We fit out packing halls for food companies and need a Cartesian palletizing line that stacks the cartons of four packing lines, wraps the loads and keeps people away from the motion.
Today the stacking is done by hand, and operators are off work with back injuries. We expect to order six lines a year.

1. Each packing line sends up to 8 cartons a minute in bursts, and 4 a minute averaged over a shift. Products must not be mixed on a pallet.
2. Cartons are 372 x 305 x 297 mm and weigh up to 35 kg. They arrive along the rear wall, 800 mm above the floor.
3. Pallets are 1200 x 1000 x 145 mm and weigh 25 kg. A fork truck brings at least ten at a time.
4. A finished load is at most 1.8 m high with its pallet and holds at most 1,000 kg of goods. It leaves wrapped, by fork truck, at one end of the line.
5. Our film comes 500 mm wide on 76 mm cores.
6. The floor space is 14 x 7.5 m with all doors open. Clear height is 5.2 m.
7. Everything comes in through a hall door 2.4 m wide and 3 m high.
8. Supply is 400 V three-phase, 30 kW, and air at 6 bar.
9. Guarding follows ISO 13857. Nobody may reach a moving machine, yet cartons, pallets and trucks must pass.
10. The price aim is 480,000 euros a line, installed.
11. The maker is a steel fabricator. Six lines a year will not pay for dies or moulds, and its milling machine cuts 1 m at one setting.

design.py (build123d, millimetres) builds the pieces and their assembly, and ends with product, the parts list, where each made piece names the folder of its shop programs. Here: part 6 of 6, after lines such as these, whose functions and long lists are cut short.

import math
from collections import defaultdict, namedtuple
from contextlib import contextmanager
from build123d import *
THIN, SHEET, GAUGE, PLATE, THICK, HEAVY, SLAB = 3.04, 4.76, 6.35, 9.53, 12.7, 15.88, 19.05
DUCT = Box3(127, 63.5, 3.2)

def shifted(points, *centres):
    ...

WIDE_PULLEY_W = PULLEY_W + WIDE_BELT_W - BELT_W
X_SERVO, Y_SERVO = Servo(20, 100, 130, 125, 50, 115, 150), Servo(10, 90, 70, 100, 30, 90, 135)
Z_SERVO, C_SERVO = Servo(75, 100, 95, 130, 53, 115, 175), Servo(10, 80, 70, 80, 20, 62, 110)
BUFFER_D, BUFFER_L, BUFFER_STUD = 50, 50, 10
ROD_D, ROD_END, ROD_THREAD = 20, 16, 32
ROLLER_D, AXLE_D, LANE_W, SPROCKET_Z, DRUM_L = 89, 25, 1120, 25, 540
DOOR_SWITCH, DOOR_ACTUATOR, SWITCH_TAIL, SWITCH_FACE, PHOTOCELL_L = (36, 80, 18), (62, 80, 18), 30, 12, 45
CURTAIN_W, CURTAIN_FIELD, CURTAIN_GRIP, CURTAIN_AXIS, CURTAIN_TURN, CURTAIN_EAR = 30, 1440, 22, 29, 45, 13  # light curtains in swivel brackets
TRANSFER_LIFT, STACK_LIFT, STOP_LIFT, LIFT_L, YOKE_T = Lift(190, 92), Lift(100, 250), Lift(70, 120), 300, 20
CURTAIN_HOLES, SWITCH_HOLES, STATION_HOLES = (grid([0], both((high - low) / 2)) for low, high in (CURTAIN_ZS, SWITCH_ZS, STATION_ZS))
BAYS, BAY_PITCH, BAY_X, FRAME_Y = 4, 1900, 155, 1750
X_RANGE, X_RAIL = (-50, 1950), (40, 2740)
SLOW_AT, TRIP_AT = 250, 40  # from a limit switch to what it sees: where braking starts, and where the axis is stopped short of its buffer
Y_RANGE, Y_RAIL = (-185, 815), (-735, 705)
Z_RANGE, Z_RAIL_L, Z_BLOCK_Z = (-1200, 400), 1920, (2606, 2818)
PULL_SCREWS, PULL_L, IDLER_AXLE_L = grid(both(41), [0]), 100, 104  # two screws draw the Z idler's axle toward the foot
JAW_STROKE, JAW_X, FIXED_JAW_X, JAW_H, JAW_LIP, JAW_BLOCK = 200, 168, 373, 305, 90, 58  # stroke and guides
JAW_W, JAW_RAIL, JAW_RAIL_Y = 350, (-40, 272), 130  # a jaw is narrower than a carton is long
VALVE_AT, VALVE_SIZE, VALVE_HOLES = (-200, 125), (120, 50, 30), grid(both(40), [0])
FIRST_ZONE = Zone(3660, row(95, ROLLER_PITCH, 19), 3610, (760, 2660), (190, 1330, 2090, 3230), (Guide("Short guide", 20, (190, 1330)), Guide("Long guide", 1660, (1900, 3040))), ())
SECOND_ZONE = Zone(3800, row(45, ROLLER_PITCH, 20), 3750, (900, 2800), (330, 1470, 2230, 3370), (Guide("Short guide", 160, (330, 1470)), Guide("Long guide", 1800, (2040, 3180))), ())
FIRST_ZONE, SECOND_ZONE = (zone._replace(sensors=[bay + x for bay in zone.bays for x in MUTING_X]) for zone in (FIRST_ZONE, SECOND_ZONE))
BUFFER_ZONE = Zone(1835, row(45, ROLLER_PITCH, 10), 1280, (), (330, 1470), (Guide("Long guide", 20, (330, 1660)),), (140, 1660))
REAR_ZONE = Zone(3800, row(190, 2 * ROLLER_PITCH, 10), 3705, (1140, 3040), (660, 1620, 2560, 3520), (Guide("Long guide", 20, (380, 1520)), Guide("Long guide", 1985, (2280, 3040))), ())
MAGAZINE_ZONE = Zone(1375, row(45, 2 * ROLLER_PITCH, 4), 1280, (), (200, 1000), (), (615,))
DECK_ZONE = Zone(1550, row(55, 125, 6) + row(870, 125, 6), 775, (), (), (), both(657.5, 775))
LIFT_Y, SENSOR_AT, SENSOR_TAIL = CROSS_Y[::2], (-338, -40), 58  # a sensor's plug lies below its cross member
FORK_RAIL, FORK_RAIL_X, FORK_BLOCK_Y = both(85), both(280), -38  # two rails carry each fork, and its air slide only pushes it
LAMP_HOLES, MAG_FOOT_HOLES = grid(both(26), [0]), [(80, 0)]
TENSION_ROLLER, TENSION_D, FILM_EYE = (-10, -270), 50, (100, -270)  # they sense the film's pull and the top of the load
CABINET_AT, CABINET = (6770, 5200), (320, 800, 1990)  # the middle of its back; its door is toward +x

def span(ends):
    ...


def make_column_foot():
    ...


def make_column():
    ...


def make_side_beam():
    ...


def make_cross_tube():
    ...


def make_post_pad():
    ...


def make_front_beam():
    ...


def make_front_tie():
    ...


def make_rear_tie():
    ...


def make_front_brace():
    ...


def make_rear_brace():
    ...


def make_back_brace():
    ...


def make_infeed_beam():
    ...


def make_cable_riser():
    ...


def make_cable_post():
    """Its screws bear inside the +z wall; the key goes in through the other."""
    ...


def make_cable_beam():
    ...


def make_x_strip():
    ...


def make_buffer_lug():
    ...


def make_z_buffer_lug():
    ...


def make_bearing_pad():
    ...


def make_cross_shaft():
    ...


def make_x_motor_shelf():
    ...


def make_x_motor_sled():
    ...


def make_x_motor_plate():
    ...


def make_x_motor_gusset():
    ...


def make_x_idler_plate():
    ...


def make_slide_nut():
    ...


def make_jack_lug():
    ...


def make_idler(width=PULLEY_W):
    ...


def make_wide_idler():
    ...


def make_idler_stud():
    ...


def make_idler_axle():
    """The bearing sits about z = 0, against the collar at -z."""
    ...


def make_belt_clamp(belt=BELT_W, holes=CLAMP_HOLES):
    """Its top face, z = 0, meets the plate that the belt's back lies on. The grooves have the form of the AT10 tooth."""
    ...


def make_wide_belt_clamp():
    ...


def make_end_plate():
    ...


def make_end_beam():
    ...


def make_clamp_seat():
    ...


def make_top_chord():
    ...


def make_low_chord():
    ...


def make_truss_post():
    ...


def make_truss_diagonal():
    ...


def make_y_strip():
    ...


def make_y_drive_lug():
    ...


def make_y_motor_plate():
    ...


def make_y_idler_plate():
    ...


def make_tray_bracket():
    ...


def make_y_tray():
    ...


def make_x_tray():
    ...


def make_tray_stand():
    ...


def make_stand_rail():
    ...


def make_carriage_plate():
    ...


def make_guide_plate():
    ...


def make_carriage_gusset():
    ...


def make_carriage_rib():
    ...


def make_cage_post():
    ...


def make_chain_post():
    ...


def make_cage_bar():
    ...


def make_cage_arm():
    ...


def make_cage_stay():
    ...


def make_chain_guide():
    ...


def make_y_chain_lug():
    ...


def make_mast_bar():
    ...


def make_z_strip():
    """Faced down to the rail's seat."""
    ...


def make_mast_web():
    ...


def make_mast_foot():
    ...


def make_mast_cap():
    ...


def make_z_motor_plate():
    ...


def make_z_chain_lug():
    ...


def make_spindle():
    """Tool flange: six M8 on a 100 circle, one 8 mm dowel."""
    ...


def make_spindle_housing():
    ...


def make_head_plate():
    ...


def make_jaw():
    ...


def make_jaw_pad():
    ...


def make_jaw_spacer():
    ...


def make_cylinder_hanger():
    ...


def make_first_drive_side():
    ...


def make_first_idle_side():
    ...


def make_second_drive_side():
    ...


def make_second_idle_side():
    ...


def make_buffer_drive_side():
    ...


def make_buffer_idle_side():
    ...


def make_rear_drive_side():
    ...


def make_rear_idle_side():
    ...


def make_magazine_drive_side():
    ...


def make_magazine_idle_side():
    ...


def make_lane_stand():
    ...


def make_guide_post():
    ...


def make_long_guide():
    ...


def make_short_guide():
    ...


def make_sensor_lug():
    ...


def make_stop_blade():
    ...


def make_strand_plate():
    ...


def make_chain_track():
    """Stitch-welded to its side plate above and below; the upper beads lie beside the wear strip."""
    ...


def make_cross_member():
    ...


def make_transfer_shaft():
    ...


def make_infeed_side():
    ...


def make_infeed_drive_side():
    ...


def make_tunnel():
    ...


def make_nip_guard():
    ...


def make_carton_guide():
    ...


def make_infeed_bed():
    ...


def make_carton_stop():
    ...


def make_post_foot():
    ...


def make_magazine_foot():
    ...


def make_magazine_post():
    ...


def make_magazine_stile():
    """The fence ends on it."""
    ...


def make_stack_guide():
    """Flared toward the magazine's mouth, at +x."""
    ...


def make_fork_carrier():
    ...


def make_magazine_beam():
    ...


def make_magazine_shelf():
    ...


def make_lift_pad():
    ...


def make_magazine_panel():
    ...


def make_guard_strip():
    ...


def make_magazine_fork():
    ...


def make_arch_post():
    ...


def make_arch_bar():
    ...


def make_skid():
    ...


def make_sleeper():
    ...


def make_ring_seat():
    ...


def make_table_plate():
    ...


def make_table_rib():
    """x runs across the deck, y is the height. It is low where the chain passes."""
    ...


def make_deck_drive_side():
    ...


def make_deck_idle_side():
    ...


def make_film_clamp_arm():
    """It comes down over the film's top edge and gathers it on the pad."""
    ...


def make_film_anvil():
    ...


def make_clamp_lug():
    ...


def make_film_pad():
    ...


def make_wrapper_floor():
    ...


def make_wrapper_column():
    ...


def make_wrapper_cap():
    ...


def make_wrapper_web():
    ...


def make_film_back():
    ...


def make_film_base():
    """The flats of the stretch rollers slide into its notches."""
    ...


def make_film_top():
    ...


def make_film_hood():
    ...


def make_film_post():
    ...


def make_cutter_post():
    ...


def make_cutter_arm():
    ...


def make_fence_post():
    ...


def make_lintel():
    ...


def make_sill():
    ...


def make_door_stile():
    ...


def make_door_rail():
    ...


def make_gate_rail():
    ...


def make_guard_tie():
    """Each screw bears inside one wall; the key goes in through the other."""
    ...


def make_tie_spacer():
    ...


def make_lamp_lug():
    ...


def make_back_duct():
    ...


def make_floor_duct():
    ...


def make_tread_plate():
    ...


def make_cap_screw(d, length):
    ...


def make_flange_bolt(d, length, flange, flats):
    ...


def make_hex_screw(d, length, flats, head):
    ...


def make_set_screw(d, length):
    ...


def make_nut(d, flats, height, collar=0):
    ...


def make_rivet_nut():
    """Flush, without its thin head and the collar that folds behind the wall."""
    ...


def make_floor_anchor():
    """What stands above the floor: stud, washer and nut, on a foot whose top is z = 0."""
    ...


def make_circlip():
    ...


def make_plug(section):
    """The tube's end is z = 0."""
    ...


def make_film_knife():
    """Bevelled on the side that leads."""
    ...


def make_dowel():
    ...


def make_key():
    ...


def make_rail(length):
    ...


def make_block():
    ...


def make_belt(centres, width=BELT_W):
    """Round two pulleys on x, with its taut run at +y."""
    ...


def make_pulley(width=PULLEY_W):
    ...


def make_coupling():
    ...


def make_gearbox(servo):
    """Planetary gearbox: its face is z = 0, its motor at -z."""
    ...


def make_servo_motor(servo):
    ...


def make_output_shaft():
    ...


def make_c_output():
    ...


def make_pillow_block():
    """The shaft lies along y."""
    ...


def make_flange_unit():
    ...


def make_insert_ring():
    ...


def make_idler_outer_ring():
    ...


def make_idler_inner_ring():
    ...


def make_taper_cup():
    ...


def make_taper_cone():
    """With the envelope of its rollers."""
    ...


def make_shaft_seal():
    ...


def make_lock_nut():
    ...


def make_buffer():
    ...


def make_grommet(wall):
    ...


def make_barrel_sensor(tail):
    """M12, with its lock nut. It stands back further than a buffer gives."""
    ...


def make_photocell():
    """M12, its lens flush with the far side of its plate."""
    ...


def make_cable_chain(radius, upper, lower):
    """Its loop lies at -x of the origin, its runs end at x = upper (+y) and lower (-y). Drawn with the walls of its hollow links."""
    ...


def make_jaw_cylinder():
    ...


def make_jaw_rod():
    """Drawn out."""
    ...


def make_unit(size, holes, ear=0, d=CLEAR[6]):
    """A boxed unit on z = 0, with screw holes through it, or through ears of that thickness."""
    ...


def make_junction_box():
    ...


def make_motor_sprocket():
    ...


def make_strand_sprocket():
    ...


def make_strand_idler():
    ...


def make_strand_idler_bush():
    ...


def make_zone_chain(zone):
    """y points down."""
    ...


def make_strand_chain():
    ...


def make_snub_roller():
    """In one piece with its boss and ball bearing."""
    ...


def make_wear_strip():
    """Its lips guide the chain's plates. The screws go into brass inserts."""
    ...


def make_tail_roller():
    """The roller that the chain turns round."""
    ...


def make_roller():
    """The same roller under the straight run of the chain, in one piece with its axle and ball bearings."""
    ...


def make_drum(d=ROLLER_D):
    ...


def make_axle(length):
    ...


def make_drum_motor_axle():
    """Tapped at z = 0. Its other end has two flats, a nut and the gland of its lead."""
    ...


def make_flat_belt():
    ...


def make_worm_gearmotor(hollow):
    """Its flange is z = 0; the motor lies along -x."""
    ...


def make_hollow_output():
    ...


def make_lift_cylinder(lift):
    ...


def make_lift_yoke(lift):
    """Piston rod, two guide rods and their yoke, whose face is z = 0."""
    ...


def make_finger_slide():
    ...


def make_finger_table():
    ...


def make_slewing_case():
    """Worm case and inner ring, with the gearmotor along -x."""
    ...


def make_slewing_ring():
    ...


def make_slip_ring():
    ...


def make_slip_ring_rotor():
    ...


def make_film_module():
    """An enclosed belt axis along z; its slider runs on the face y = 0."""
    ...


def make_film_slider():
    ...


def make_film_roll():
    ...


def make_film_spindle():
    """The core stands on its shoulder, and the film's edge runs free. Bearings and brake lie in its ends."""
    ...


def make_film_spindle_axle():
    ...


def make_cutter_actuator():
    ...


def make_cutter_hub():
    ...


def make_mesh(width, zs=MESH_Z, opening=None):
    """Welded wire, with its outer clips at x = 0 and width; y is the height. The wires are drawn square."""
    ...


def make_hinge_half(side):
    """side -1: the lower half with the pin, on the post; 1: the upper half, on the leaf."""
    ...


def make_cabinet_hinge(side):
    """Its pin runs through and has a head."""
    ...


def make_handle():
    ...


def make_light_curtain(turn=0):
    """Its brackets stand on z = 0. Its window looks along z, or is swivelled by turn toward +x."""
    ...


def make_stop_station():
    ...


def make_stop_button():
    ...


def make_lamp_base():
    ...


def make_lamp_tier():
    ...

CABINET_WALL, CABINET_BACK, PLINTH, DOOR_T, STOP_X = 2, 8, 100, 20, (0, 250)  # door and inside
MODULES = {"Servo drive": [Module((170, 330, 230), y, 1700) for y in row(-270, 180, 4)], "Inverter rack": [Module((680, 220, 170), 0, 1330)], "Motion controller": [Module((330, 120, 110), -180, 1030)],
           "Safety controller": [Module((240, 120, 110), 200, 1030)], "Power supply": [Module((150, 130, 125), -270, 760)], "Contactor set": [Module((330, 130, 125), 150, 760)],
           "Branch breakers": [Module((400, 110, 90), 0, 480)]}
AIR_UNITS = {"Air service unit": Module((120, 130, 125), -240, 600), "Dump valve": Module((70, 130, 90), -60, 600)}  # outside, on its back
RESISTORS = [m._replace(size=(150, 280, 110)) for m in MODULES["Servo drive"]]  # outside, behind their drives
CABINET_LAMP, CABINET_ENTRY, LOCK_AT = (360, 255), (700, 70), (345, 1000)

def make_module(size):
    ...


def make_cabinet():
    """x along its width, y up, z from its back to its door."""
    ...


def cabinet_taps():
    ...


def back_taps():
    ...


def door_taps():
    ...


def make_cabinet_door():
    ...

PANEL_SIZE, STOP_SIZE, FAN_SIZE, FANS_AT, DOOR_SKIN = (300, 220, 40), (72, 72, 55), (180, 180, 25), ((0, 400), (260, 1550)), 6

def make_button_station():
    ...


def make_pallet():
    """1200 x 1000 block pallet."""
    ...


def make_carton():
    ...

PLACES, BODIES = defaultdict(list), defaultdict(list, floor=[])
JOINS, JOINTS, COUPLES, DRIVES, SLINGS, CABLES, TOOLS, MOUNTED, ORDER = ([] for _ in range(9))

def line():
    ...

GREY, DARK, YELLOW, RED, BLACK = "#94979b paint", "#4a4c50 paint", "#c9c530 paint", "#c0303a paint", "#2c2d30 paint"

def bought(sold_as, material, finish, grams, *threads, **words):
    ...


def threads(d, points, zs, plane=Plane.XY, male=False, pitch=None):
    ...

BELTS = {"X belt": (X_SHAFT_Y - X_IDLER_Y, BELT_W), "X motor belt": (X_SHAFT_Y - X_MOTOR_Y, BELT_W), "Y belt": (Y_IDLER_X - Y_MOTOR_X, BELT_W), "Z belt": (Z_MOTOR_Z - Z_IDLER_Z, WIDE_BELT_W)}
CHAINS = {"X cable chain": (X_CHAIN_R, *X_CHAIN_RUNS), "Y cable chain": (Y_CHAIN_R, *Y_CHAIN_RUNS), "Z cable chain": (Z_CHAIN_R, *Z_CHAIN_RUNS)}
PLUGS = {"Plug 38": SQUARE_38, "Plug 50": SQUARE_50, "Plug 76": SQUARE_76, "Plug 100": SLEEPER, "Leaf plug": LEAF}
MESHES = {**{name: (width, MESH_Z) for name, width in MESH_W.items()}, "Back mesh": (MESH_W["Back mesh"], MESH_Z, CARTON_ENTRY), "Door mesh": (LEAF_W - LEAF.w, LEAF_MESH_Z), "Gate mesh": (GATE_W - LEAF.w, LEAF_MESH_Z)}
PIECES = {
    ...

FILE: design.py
    "Buffer": bought("polyurethane buffer 50 x 50, M10", "TPU", "#2a6fdb plastic", 130, threads(BUFFER_STUD, [(0, 0)], (-12, 0), male=True)),
    "Limit switch": bought(f"photoelectric distance sensor M12, 24 V, laser spot, two outputs set to {SLOW_AT} and {TRIP_AT} mm", "brass", "chrome", 30, threads(12, [(0, 0)], (-SWITCH_TAIL, 0), male=True, pitch=1)),
    "Pallet sensor": bought("photoelectric sensor M12, 24 V, background suppression set to 190 mm", "brass", "chrome", 30, threads(12, [(0, 0)], (-SWITCH_TAIL, 0), male=True, pitch=1)),
    "Lane sensor": bought("photoelectric sensor M12, 24 V, background suppression set to 60 mm", "brass", "chrome", 30, threads(12, [(0, 0)], (-SWITCH_TAIL, 0), male=True, pitch=1)),
    "Photocell": bought("photoelectric sensor M12, 24 V", "brass", "chrome", 25, threads(12, [(0, 0)], (-GAUGE, 0), male=True, pitch=1)),
    "Valve": bought("solenoid valve 5/2, 24 V 2 W, with check valves", "aluminium", "aluminium", 350),
    "Junction box": bought("junction box IP65 with terminals, glands, I/O module and valves for lift and stop", "steel", "light grey paint", 3600),
    "Handle": bought("bow handle 120", "PA6", "black plastic", 70),
    "Door switch": bought("coded safety sensor 24 V with a 500 N magnetic guard lock", "PBT", "#55585c plastic", 90),
    "Door actuator": bought("coded target with pole plate", "PBT", "#55585c plastic", 110),

    "Light curtain": bought("safety light curtain 1440, 24 V 5 W, sender or receiver with muting inputs, in swivel brackets", "aluminium", "#e0e030 paint", 1500),
    "Angled curtain": bought("safety light curtain 1440, 24 V 5 W, sender or receiver, in swivel brackets set to 45 degrees", "aluminium", "#e0e030 paint", 1500),
    "Cabinet": bought("control cabinet 800 x 2000 x 320 with plinth and mounting plate", "steel", DARK, 95000, threads(6, cabinet_taps(), (CABINET_BACK, 1)),
                      threads(6, back_taps(), (0, 7)), threads(6, shifted(LAMP_HOLES, CABINET_LAMP), (-CABINET[2], 8 - CABINET[2]), Plane.XZ)),
    "Cabinet door": bought("cabinet door 800 x 1900 with three-point lock", "steel", DARK, 26000, threads(6, door_taps(), (DOOR_T, DOOR_T - DOOR_SKIN))),
    "Braking resistor": bought("braking resistor 68 ohm 500 W, 800 V, in a touch guard, with thermal switch", "steel", "zinc steel", 2600),
    "Filter fan": bought("filter fan 24 V 12 W, 200 m3/h", "ABS", "light grey plastic", 900),
    "Outlet filter": bought("outlet filter 180 x 180", "ABS", "light grey plastic", 300),
    "Touch panel": bought("touch panel 12 inch, 24 V 20 W", "aluminium", "black plastic", 2200),
    "Emergency stop": bought("emergency stop station, two contacts", "PC", "#d02020 plastic", 200),
    "Main switch": bought("main switch 400 V 63 A", "PC", "#e0c020 plastic", 350),
    "Pallet": bought("block pallet 1200 x 1000", "pine", "#d0a468 paint", 25000, prop=True),
    "Carton": bought("carton of goods", "card", "#b39a88 paint", 10000, prop=True),
    "Film roll": bought("stretch film 500 on a 76 core", "LDPE", "#7fc08a plastic", 3200, prop=True),
}


def copies(name, shape):
    return [place * shape for place in PLACES[name]]


def move(seconds, **axes):
    return {"move": {(f"jaw {n}" if axis == "jaw" else f"{axis}{n}"): value for axis, value in axes.items() for n in range(1, BAYS + 1)}, "seconds": seconds}


if __name__ == "__main__":
    line()
    assembly = Compound(children=[
        *copies("Column foot", make_column_foot()),  # Column foot
        *copies("Column", make_column()),  # Column
        *copies("Side beam", make_side_beam()),  # Side beam
        *copies("Cross tube", make_cross_tube()),  # Cross tube
        *copies("Front beam", make_front_beam()),  # Front beam
        *copies("Front tie", make_front_tie()),  # Front tie
        *copies("Rear tie", make_rear_tie()),  # Rear tie
        *copies("Front brace", make_front_brace()),  # Front brace
        *copies("Rear brace", make_rear_brace()),  # Rear brace
        *copies("Back brace", make_back_brace()),  # Back brace
        *copies("Infeed beam", make_infeed_beam()),  # Infeed beam
        *copies("Cable riser", make_cable_riser()),  # Cable riser
        *copies("Post pad", make_post_pad()),  # Post pad
        *copies("Cable post", make_cable_post()),  # Cable post
        *copies("Cable beam", make_cable_beam()),  # Cable beam
        *copies("Tie spacer", make_tie_spacer()),  # Tie spacer
        *copies("Lamp lug", make_lamp_lug()),  # Lamp lug
        *copies("Back duct", make_back_duct()),  # Back duct
        *copies("Floor duct", make_floor_duct()),  # Floor duct
        *copies("Tread plate", make_tread_plate()),  # Tread plate
        *copies("X strip", make_x_strip()),  # X strip
        *copies("Buffer lug", make_buffer_lug()),  # Buffer lug
        *copies("Bearing pad", make_bearing_pad()),  # Bearing pad
        *copies("X motor shelf", make_x_motor_shelf()),  # X motor shelf
        *copies("X motor sled", make_x_motor_sled()),  # X motor sled
        *copies("X motor plate", make_x_motor_plate()),  # X motor plate
        *copies("X motor gusset", make_x_motor_gusset()),  # X motor gusset
        *copies("X idler plate", make_x_idler_plate()),  # X idler plate
        *copies("Jack lug", make_jack_lug()),  # Jack lug
        *copies("End plate", make_end_plate()),  # End plate
        *copies("End beam", make_end_beam()),  # End beam
        *copies("Clamp seat", make_clamp_seat()),  # Clamp seat
        *copies("Top chord", make_top_chord()),  # Top chord
        *copies("Low chord", make_low_chord()),  # Low chord
        *copies("Truss post", make_truss_post()),  # Truss post
        *copies("Truss diagonal", make_truss_diagonal()),  # Truss diagonal
        *copies("Y strip", make_y_strip()),  # Y strip
        *copies("Y drive lug", make_y_drive_lug()),  # Y drive lug
        *copies("Y motor plate", make_y_motor_plate()),  # Y motor plate
        *copies("Y idler plate", make_y_idler_plate()),  # Y idler plate
        *copies("Tray bracket", make_tray_bracket()),  # Tray bracket
        *copies("Y tray", make_y_tray()),  # Y tray
        *copies("X tray", make_x_tray()),  # X tray
        *copies("Tray stand", make_tray_stand()),  # Tray stand
        *copies("Stand rail", make_stand_rail()),  # Stand rail
        *copies("Carriage plate", make_carriage_plate()),  # Carriage plate
        *copies("Guide plate", make_guide_plate()),  # Guide plate
        *copies("Z buffer lug", make_z_buffer_lug()),  # Z buffer lug
        *copies("Carriage gusset", make_carriage_gusset()),  # Carriage gusset
        *copies("Cage post", make_cage_post()),  # Cage post
        *copies("Chain post", make_chain_post()),  # Chain post
        *copies("Cage bar", make_cage_bar()),  # Cage bar
        *copies("Cage arm", make_cage_arm()),  # Cage arm
        *copies("Cage stay", make_cage_stay()),  # Cage stay
        *copies("Chain guide", make_chain_guide()),  # Chain guide
        *copies("Y chain lug", make_y_chain_lug()),  # Y chain lug
        *copies("Mast bar", make_mast_bar()),  # Mast bar
        *copies("Z strip", make_z_strip()),  # Z strip
        *copies("Mast web", make_mast_web()),  # Mast web
        *copies("Mast foot", make_mast_foot()),  # Mast foot
        *copies("Mast cap", make_mast_cap()),  # Mast cap
        *copies("Z motor plate", make_z_motor_plate()),  # Z motor plate
        *copies("Z chain lug", make_z_chain_lug()),  # Z chain lug
        *copies("Cylinder hanger", make_cylinder_hanger()),  # Cylinder hanger
        *copies("First drive side", make_first_drive_side()),  # First drive side
        *copies("First idle side", make_first_idle_side()),  # First idle side
        *copies("Second drive side", make_second_drive_side()),  # Second drive side
        *copies("Second idle side", make_second_idle_side()),  # Second idle side
        *copies("Buffer drive side", make_buffer_drive_side()),  # Buffer drive side
        *copies("Buffer idle side", make_buffer_idle_side()),  # Buffer idle side
        *copies("Rear drive side", make_rear_drive_side()),  # Rear drive side
        *copies("Rear idle side", make_rear_idle_side()),  # Rear idle side
        *copies("Magazine drive side", make_magazine_drive_side()),  # Magazine drive side
        *copies("Magazine idle side", make_magazine_idle_side()),  # Magazine idle side
        *copies("Deck drive side", make_deck_drive_side()),  # Deck drive side
        *copies("Deck idle side", make_deck_idle_side()),  # Deck idle side
        *copies("Lane stand", make_lane_stand()),  # Lane stand
        *copies("Guide post", make_guide_post()),  # Guide post
        *copies("Long guide", make_long_guide()),  # Long guide
        *copies("Short guide", make_short_guide()),  # Short guide
        *copies("Sensor lug", make_sensor_lug()),  # Sensor lug
        *copies("Stop blade", make_stop_blade()),  # Stop blade
        *copies("Strand plate", make_strand_plate()),  # Strand plate
        *copies("Chain track", make_chain_track()),  # Chain track
        *copies("Cross member", make_cross_member()),  # Cross member
        *copies("Infeed side", make_infeed_side()),  # Infeed side
        *copies("Infeed drive side", make_infeed_drive_side()),  # Infeed drive side
        *copies("Nip guard", make_nip_guard()),  # Nip guard
        *copies("Tunnel", make_tunnel()),  # Tunnel
        *copies("Infeed bed", make_infeed_bed()),  # Infeed bed
        *copies("Carton guide", make_carton_guide()),  # Carton guide
        *copies("Carton stop", make_carton_stop()),  # Carton stop
        *copies("Magazine foot", make_magazine_foot()),  # Magazine foot
        *copies("Magazine post", make_magazine_post()),  # Magazine post
        *copies("Magazine stile", make_magazine_stile()),  # Magazine stile
        *copies("Stack guide", make_stack_guide()),  # Stack guide
        *copies("Fork carrier", make_fork_carrier()),  # Fork carrier
        *copies("Magazine beam", make_magazine_beam()),  # Magazine beam
        *copies("Magazine shelf", make_magazine_shelf()),  # Magazine shelf
        *copies("Lift pad", make_lift_pad()),  # Lift pad
        *copies("Magazine fork", make_magazine_fork()),  # Magazine fork
        *copies("Skid", make_skid()),  # Skid
        *copies("Sleeper", make_sleeper()),  # Sleeper
        *copies("Ring seat", make_ring_seat()),  # Ring seat
        *copies("Table plate", make_table_plate()),  # Table plate
        *copies("Table rib", make_table_rib()),  # Table rib
        *copies("Film clamp arm", make_film_clamp_arm()),  # Film clamp arm
        *copies("Film anvil", make_film_anvil()),  # Film anvil
        *copies("Wrapper floor", make_wrapper_floor()),  # Wrapper floor
        *copies("Wrapper column", make_wrapper_column()),  # Wrapper column
        *copies("Wrapper cap", make_wrapper_cap()),  # Wrapper cap
        *copies("Wrapper web", make_wrapper_web()),  # Wrapper web
        *copies("Film back", make_film_back()),  # Film back
        *copies("Film base", make_film_base()),  # Film base
        *copies("Film top", make_film_top()),  # Film top
        *copies("Film hood", make_film_hood()),  # Film hood
        *copies("Film post", make_film_post()),  # Film post
        *copies("Cutter post", make_cutter_post()),  # Cutter post
        *copies("Cutter arm", make_cutter_arm()),  # Cutter arm
        *copies("Jaw", make_jaw()),  # Jaw
        *copies("Magazine panel", make_magazine_panel()),  # Magazine panel
        *copies("Post foot", make_post_foot()),  # Post foot
        *copies("Fence post", make_fence_post()),  # Fence post
        *copies("Lintel", make_lintel()),  # Lintel
        *copies("Sill", make_sill()),  # Sill
        *copies("Door stile", make_door_stile()),  # Door stile
        *copies("Door rail", make_door_rail()),  # Door rail
        *copies("Gate rail", make_gate_rail()),  # Gate rail
        *copies("Guard tie", make_guard_tie()),  # Guard tie
        *copies("Arch post", make_arch_post()),  # Arch post
        *copies("Arch bar", make_arch_bar()),  # Arch bar
        *copies("Cross shaft", make_cross_shaft()),  # Cross shaft
        *copies("Transfer shaft", make_transfer_shaft()),  # Transfer shaft
        *copies("Idler stud", make_idler_stud()),  # Idler stud
        *copies("Idler axle", make_idler_axle()),  # Idler axle
        *copies("Slide nut", make_slide_nut()),  # Slide nut
        *copies("Spindle", make_spindle()),  # Spindle
        *copies("Spindle housing", make_spindle_housing()),  # Spindle housing
        *copies("Idler", make_idler()),  # Idler
        *copies("Wide idler", make_wide_idler()),  # Wide idler
        *copies("Belt clamp", make_belt_clamp()),  # Belt clamp
        *copies("Wide belt clamp", make_wide_belt_clamp()),  # Wide belt clamp
        *copies("Head plate", make_head_plate()),  # Head plate
        *copies("Jaw spacer", make_jaw_spacer()),  # Jaw spacer
        *copies("Jaw pad", make_jaw_pad()),  # Jaw pad
        *copies("Film pad", make_film_pad()),  # Film pad
        *copies("Carriage rib", make_carriage_rib()),  # Carriage rib
        *copies("Clamp lug", make_clamp_lug()),  # Clamp lug
        *copies("Guard strip", make_guard_strip()),  # Guard strip
        *copies("X rail", make_rail(span(X_RAIL))),  # X rail
        *copies("X block", make_block()),  # X block
        *copies("Y rail", make_rail(span(Y_RAIL))),  # Y rail
        *copies("Y block", make_block()),  # Y block
        *copies("Z rail", make_rail(Z_RAIL_L)),  # Z rail
        *copies("Z block", make_block()),  # Z block
        *copies("Jaw rail", make_rail(span(JAW_RAIL))),  # Jaw rail
        *copies("Jaw block", make_block()),  # Jaw block
        *copies("Fork rail", make_rail(span(FORK_RAIL))),  # Fork rail
        *copies("Fork block", make_block()),  # Fork block
        *copies("X gearbox", make_gearbox(X_SERVO)),  # X gearbox
        *copies("X motor", make_servo_motor(X_SERVO)),  # X motor
        *copies("X output shaft", make_output_shaft()),  # X output shaft
        *copies("Y gearbox", make_gearbox(Y_SERVO)),  # Y gearbox
        *copies("Y motor", make_servo_motor(Y_SERVO)),  # Y motor
        *copies("Y output shaft", make_output_shaft()),  # Y output shaft
        *copies("Z gearbox", make_gearbox(Z_SERVO)),  # Z gearbox
        *copies("Z motor", make_servo_motor(Z_SERVO)),  # Z motor
        *copies("Z output shaft", make_output_shaft()),  # Z output shaft
        *copies("C gearbox", make_gearbox(C_SERVO)),  # C gearbox
        *copies("C motor", make_servo_motor(C_SERVO)),  # C motor
        *copies("C output shaft", make_c_output()),  # C output shaft
        *copies("X belt", make_belt(*BELTS["X belt"])),  # X belt
        *copies("X motor belt", make_belt(*BELTS["X motor belt"])),  # X motor belt
        *copies("Y belt", make_belt(*BELTS["Y belt"])),  # Y belt
        *copies("Z belt", make_belt(*BELTS["Z belt"])),  # Z belt
        *copies("X cable chain", make_cable_chain(*CHAINS["X cable chain"])),  # X cable chain
        *copies("Y cable chain", make_cable_chain(*CHAINS["Y cable chain"])),  # Y cable chain
        *copies("Z cable chain", make_cable_chain(*CHAINS["Z cable chain"])),  # Z cable chain
        *copies("First chain", make_zone_chain(FIRST_ZONE)),  # First chain
        *copies("Second chain", make_zone_chain(SECOND_ZONE)),  # Second chain
        *copies("Buffer chain", make_zone_chain(BUFFER_ZONE)),  # Buffer chain
        *copies("Rear chain", make_zone_chain(REAR_ZONE)),  # Rear chain
        *copies("Magazine chain", make_zone_chain(MAGAZINE_ZONE)),  # Magazine chain
        *copies("Deck chain", make_zone_chain(DECK_ZONE)),  # Deck chain
        *copies("Corner mesh", make_mesh(*MESHES["Corner mesh"])),  # Corner mesh
        *copies("Bay mesh", make_mesh(*MESHES["Bay mesh"])),  # Bay mesh
        *copies("Buffer mesh", make_mesh(*MESHES["Buffer mesh"])),  # Buffer mesh
        *copies("Exit mesh", make_mesh(*MESHES["Exit mesh"])),  # Exit mesh
        *copies("Divider mesh", make_mesh(*MESHES["Divider mesh"])),  # Divider mesh
        *copies("Back mesh", make_mesh(*MESHES["Back mesh"])),  # Back mesh
        *copies("End mesh", make_mesh(*MESHES["End mesh"])),  # End mesh
        *copies("Inner mesh", make_mesh(*MESHES["Inner mesh"])),  # Inner mesh
        *copies("Gate side mesh", make_mesh(*MESHES["Gate side mesh"])),  # Gate side mesh
        *copies("Wrapper mesh", make_mesh(*MESHES["Wrapper mesh"])),  # Wrapper mesh
        *copies("Exit side mesh", make_mesh(*MESHES["Exit side mesh"])),  # Exit side mesh
        *copies("Door mesh", make_mesh(*MESHES["Door mesh"])),  # Door mesh
        *copies("Gate mesh", make_mesh(*MESHES["Gate mesh"])),  # Gate mesh
        *copies("Plug 38", make_plug(PLUGS["Plug 38"])),  # Plug 38
        *copies("Plug 50", make_plug(PLUGS["Plug 50"])),  # Plug 50
        *copies("Plug 76", make_plug(PLUGS["Plug 76"])),  # Plug 76
        *copies("Plug 100", make_plug(PLUGS["Plug 100"])),  # Plug 100
        *copies("Leaf plug", make_plug(PLUGS["Leaf plug"])),  # Leaf plug
        *copies("Servo drive", make_module(MODULES["Servo drive"][0].size)),  # Servo drive
        *copies("Inverter rack", make_module(MODULES["Inverter rack"][0].size)),  # Inverter rack
        *copies("Motion controller", make_module(MODULES["Motion controller"][0].size)),  # Motion controller
        *copies("Safety controller", make_module(MODULES["Safety controller"][0].size)),  # Safety controller
        *copies("Power supply", make_module(MODULES["Power supply"][0].size)),  # Power supply
        *copies("Contactor set", make_module(MODULES["Contactor set"][0].size)),  # Contactor set
        *copies("Branch breakers", make_module(MODULES["Branch breakers"][0].size)),  # Branch breakers
        *copies("Air service unit", make_module(AIR_UNITS["Air service unit"].size)),  # Air service unit
        *copies("Dump valve", make_module(AIR_UNITS["Dump valve"].size)),  # Dump valve
        *copies("Pillow block", make_pillow_block()),  # Pillow block
        *copies("Pillow insert", make_insert_ring()),  # Pillow insert
        *copies("Flange bearing", make_flange_unit()),  # Flange bearing
        *copies("Flange insert", make_insert_ring()),  # Flange insert
        *copies("Idler outer ring", make_idler_outer_ring()),  # Idler outer ring
        *copies("Idler inner ring", make_idler_inner_ring()),  # Idler inner ring
        *copies("Bearing cup", make_taper_cup()),  # Bearing cup
        *copies("Bearing cone", make_taper_cone()),  # Bearing cone
        *copies("Jaw cylinder", make_jaw_cylinder()),  # Jaw cylinder
        *copies("Jaw rod", make_jaw_rod()),  # Jaw rod
        *copies("Tail roller", make_tail_roller()),  # Tail roller
        *copies("Tail roller axle", make_axle(LANE_W)),  # Tail roller axle
        *copies("Roller", make_roller()),  # Roller
        *copies("Drum motor shell", make_drum()),  # Drum motor shell
        *copies("Drum motor axle", make_drum_motor_axle()),  # Drum motor axle
        *copies("Drum shell", make_drum()),  # Drum shell
        *copies("Drum axle", make_axle(DRUM_L)),  # Drum axle
        *copies("Stretch roller shell", make_drum()),  # Stretch roller shell
        *copies("Stretch roller axle", make_drum_motor_axle()),  # Stretch roller axle
        *copies("Tension roller shell", make_drum(TENSION_D)),  # Tension roller shell
        *copies("Tension roller axle", make_axle(DRUM_L)),  # Tension roller axle
        *copies("Film spindle", make_film_spindle()),  # Film spindle
        *copies("Film spindle axle", make_film_spindle_axle()),  # Film spindle axle
        *copies("Lane gearmotor", make_worm_gearmotor(hollow=False)),  # Lane gearmotor
        *copies("Lane output shaft", make_output_shaft()),  # Lane output shaft
        *copies("Transfer gearmotor", make_worm_gearmotor(hollow=True)),  # Transfer gearmotor
        *copies("Hollow output", make_hollow_output()),  # Hollow output
        *copies("Idler sprocket", make_strand_idler()),  # Idler sprocket
        *copies("Idler sprocket bush", make_strand_idler_bush()),  # Idler sprocket bush
        *copies("Lift cylinder", make_lift_cylinder(TRANSFER_LIFT)),  # Lift cylinder
        *copies("Lift yoke", make_lift_yoke(TRANSFER_LIFT)),  # Lift yoke
        *copies("Stop cylinder", make_lift_cylinder(STOP_LIFT)),  # Stop cylinder
        *copies("Stop yoke", make_lift_yoke(STOP_LIFT)),  # Stop yoke
        *copies("Stack cylinder", make_lift_cylinder(STACK_LIFT)),  # Stack cylinder
        *copies("Stack yoke", make_lift_yoke(STACK_LIFT)),  # Stack yoke
        *copies("Fork slide", make_finger_slide()),  # Fork slide
        *copies("Fork table", make_finger_table()),  # Fork table
        *copies("Slewing drive", make_slewing_case()),  # Slewing drive
        *copies("Slewing ring", make_slewing_ring()),  # Slewing ring
        *copies("Slip ring", make_slip_ring()),  # Slip ring
        *copies("Slip ring rotor", make_slip_ring_rotor()),  # Slip ring rotor
        *copies("Film axis", make_film_module()),  # Film axis
        *copies("Film slider", make_film_slider()),  # Film slider
        *copies("Cutter actuator", make_cutter_actuator()),  # Cutter actuator
        *copies("Cutter hub", make_cutter_hub()),  # Cutter hub
        *copies("Clamp actuator", make_cutter_actuator()),  # Clamp actuator
        *copies("Clamp hub", make_cutter_hub()),  # Clamp hub
        *copies("Hinge pin half", make_hinge_half(-1)),  # Hinge pin half
        *copies("Hinge eye half", make_hinge_half(1)),  # Hinge eye half
        *copies("Cabinet hinge pin", make_cabinet_hinge(-1)),  # Cabinet hinge pin
        *copies("Cabinet hinge eye", make_cabinet_hinge(1)),  # Cabinet hinge eye
        *copies("Lamp base", make_lamp_base()),  # Lamp base
        *copies("Green lamp", make_lamp_tier()),  # Green lamp
        *copies("Amber lamp", make_lamp_tier()),  # Amber lamp
        *copies("Red lamp", make_lamp_tier()),  # Red lamp
        *copies("Pulley", make_pulley()),  # Pulley
        *copies("Wide pulley", make_pulley(WIDE_PULLEY_W)),  # Wide pulley
        *copies("Coupling", make_coupling()),  # Coupling
        *copies("Motor sprocket", make_motor_sprocket()),  # Motor sprocket
        *copies("Strand sprocket", make_strand_sprocket()),  # Strand sprocket
        *copies("Strand chain", make_strand_chain()),  # Strand chain
        *copies("Snub roller", make_snub_roller()),  # Snub roller
        *copies("Wear strip", make_wear_strip()),  # Wear strip
        *copies("Infeed belt", make_flat_belt()),  # Infeed belt
        *copies("Key", make_key()),  # Key
        *copies("Set screw", make_set_screw(8, 10)),  # Set screw
        *copies("Insert set screw", make_set_screw(6, 6)),  # Insert set screw
        *copies("Rod nut", make_nut(ROD_END, 24, 14.8, 19.6)),  # Rod nut
        *copies("Pull screw", make_hex_screw(10, PULL_L, 16, 6.4)),  # Pull screw
        *copies("Pull nut", make_nut(10, 16, 8.4)),  # Pull nut
        *copies("Dowel", make_dowel()),  # Dowel
        *copies("Idler bolt", make_flange_bolt(12, 80, 26, 16)),  # Idler bolt
        *copies("Flange bolt M6x20", make_flange_bolt(6, 20, 14.2, 10)),  # Flange bolt M6x20
        *copies("Mesh clip", make_flange_bolt(6, 20, 16, 10)),  # Mesh clip
        *copies("Rivet nut", make_rivet_nut()),  # Rivet nut
        *copies("Floor anchor", make_floor_anchor()),  # Floor anchor
        *copies("Circlip", make_circlip()),  # Circlip
        *copies("Film knife", make_film_knife()),  # Film knife
        *copies("Lock nut", make_lock_nut()),  # Lock nut
        *copies("Grommet", make_grommet(DUCT.wall)),  # Grommet
        *copies("Deck grommet", make_grommet(SHEET)),  # Deck grommet
        *copies("Shaft seal", make_shaft_seal()),  # Shaft seal
        *copies("Buffer", make_buffer()),  # Buffer
        *copies("Limit switch", make_barrel_sensor(SWITCH_TAIL)),  # Limit switch
        *copies("Pallet sensor", make_barrel_sensor(SENSOR_TAIL)),  # Pallet sensor
        *copies("Lane sensor", make_barrel_sensor(SWITCH_TAIL)),  # Lane sensor
        *copies("Photocell", make_photocell()),  # Photocell
        *copies("Valve", make_unit(VALVE_SIZE, VALVE_HOLES)),  # Valve
        *copies("Junction box", make_junction_box()),  # Junction box
        *copies("Handle", make_handle()),  # Handle
        *copies("Door switch", make_unit(DOOR_SWITCH, SWITCH_HOLES)),  # Door switch
        *copies("Door actuator", make_unit(DOOR_ACTUATOR, SWITCH_HOLES)),  # Door actuator
        *copies("Light curtain", make_light_curtain()),  # Light curtain
        *copies("Angled curtain", make_light_curtain(CURTAIN_TURN)),  # Angled curtain
        *copies("Stop station", make_stop_station()),  # Stop station
        *copies("Stop button", make_stop_button()),  # Stop button
        *copies("Cabinet", make_cabinet()),  # Cabinet
        *copies("Cabinet door", make_cabinet_door()),  # Cabinet door
        *copies("Braking resistor", make_module(RESISTORS[0].size)),  # Braking resistor
        *copies("Filter fan", make_module(FAN_SIZE)),  # Filter fan
        *copies("Outlet filter", make_module(FAN_SIZE)),  # Outlet filter
        *copies("Touch panel", make_module(PANEL_SIZE)),  # Touch panel
        *copies("Emergency stop", make_button_station()),  # Emergency stop
        *copies("Main switch", make_button_station()),  # Main switch
        *copies("Pallet", make_pallet()),  # Pallet
        *copies("Carton", make_carton()),  # Carton
        *copies("Film roll", make_film_roll()),  # Film roll
        *copies("Screw M6x8", make_cap_screw(6, 8)),  # Screw M6x8
        *copies("Screw M6x10", make_cap_screw(6, 10)),  # Screw M6x10
        *copies("Screw M6x12", make_cap_screw(6, 12)),  # Screw M6x12
        *copies("Screw M6x14", make_cap_screw(6, 14)),  # Screw M6x14
        *copies("Screw M6x16", make_cap_screw(6, 16)),  # Screw M6x16
        *copies("Screw M6x20", make_cap_screw(6, 20)),  # Screw M6x20
        *copies("Screw M6x25", make_cap_screw(6, 25)),  # Screw M6x25
        *copies("Screw M6x30", make_cap_screw(6, 30)),  # Screw M6x30
        *copies("Screw M6x35", make_cap_screw(6, 35)),  # Screw M6x35
        *copies("Screw M6x40", make_cap_screw(6, 40)),  # Screw M6x40
        *copies("Screw M6x45", make_cap_screw(6, 45)),  # Screw M6x45
        *copies("Screw M6x55", make_cap_screw(6, 55)),  # Screw M6x55
        *copies("Screw M8x16", make_cap_screw(8, 16)),  # Screw M8x16
        *copies("Screw M8x20", make_cap_screw(8, 20)),  # Screw M8x20
        *copies("Screw M8x25", make_cap_screw(8, 25)),  # Screw M8x25
        *copies("Screw M8x45", make_cap_screw(8, 45)),  # Screw M8x45
        *copies("Screw M10x16", make_cap_screw(10, 16)),  # Screw M10x16
        *copies("Screw M10x20", make_cap_screw(10, 20)),  # Screw M10x20
        *copies("Screw M10x25", make_cap_screw(10, 25)),  # Screw M10x25
        *copies("Screw M10x35", make_cap_screw(10, 35)),  # Screw M10x35
        *copies("Screw M12x25", make_cap_screw(12, 25)),  # Screw M12x25
        *copies("Screw M12x30", make_cap_screw(12, 30)),  # Screw M12x30
        *copies("Screw M12x65", make_cap_screw(12, 65)),  # Screw M12x65
        *copies("Screw M14x25", make_cap_screw(14, 25)),  # Screw M14x25
    ])
    product = {
        "name": "Four-bay Cartesian case palletizing line", "yearly": 6,
        "pieces": {**PIECES, **{name: {"bought": name.replace("Screw", "ISO4762")} for name in PLACES if name.startswith("Screw")}},
        "bodies": dict(BODIES), "joins": JOINS, "joints": JOINTS, "couples": COUPLES, "slings": SLINGS, "drives": DRIVES, "tools": TOOLS,
        # Rails: 400 V three-phase, 63 A with earth, through the main switch and two safety contactors to the branch breakers: 25 A for each servo drive and for the inverter rack, 6 A for the 24 V, 40 A power supply.
        # Air at 6 bar comes from the service unit through the dump valve.
        # Each servo drive feeds one bay through its conduit and junction box: a hybrid cable (4 x 1.5 mm2, 24 V brake, encoder) to each of X, Y, Z and C, 9 A, 27 A peak.
        # Each drive's chopper feeds its braking resistor through one lead: two power cores, earth, and two cores for the thermal switch, which stops that drive.
        # The conduit also carries the inverter outputs for infeed and transfer, 24 V, the bus, the curtain's lead and the frame's earth; it is drawn from the servo drive alone
        # A limit switch's far point starts its drive's braking ramp toward that end, whatever the program asks; its near point stops the axis.
        # The box's I/O reads limit switches, and switches the valves of jaw, lift and pallet stop. Each motor cable has an earth core; the cabinet door has its own earth lead.
        # The inverter rack feeds six lane motors, the turntable, the deck (through the slip ring), the film axis with its brake and two stretch rollers, 3 A each.
        # The motion controller reads the lane sensors, the encoders of turntable and film axis, the film's tension and the load's height; it switches magazine, film clamp, cutter and stack lights.
        # Guard locks, stop stations and light curtains go to the safety controller, which drops the contactors, sets the brakes and opens the dump valve; the rod locks then hold the pallet stack.
        # Two lane sensors ahead of a curtain mute it only while a pallet passes, and the stack lights show that.
        "cables": CABLES,
        # Screws on the axes, conveyors and wrapper are set with medium-strength threadlocker. The floor anchors go into the site's concrete.
        "order": ORDER, "stands": False, "mounted": MOUNTED,
        "show": [move(1.4, X=1506, Y=235, jaw=-JAW_STROKE), move(0.9, Z=-805), move(0.4, jaw=-123), move(0.6, Z=-400), move(1.3, X=827, Y=405, C=-90), move(0.8, Z=-1141), move(0.3, jaw=-JAW_STROKE),
                 move(0.7, Z=-600), move(1.2, X=0, Y=0, Z=0, C=0, jaw=0)],
        "spec": {"grams": 9000000, "volts": 400, "watts": 30000},
    }
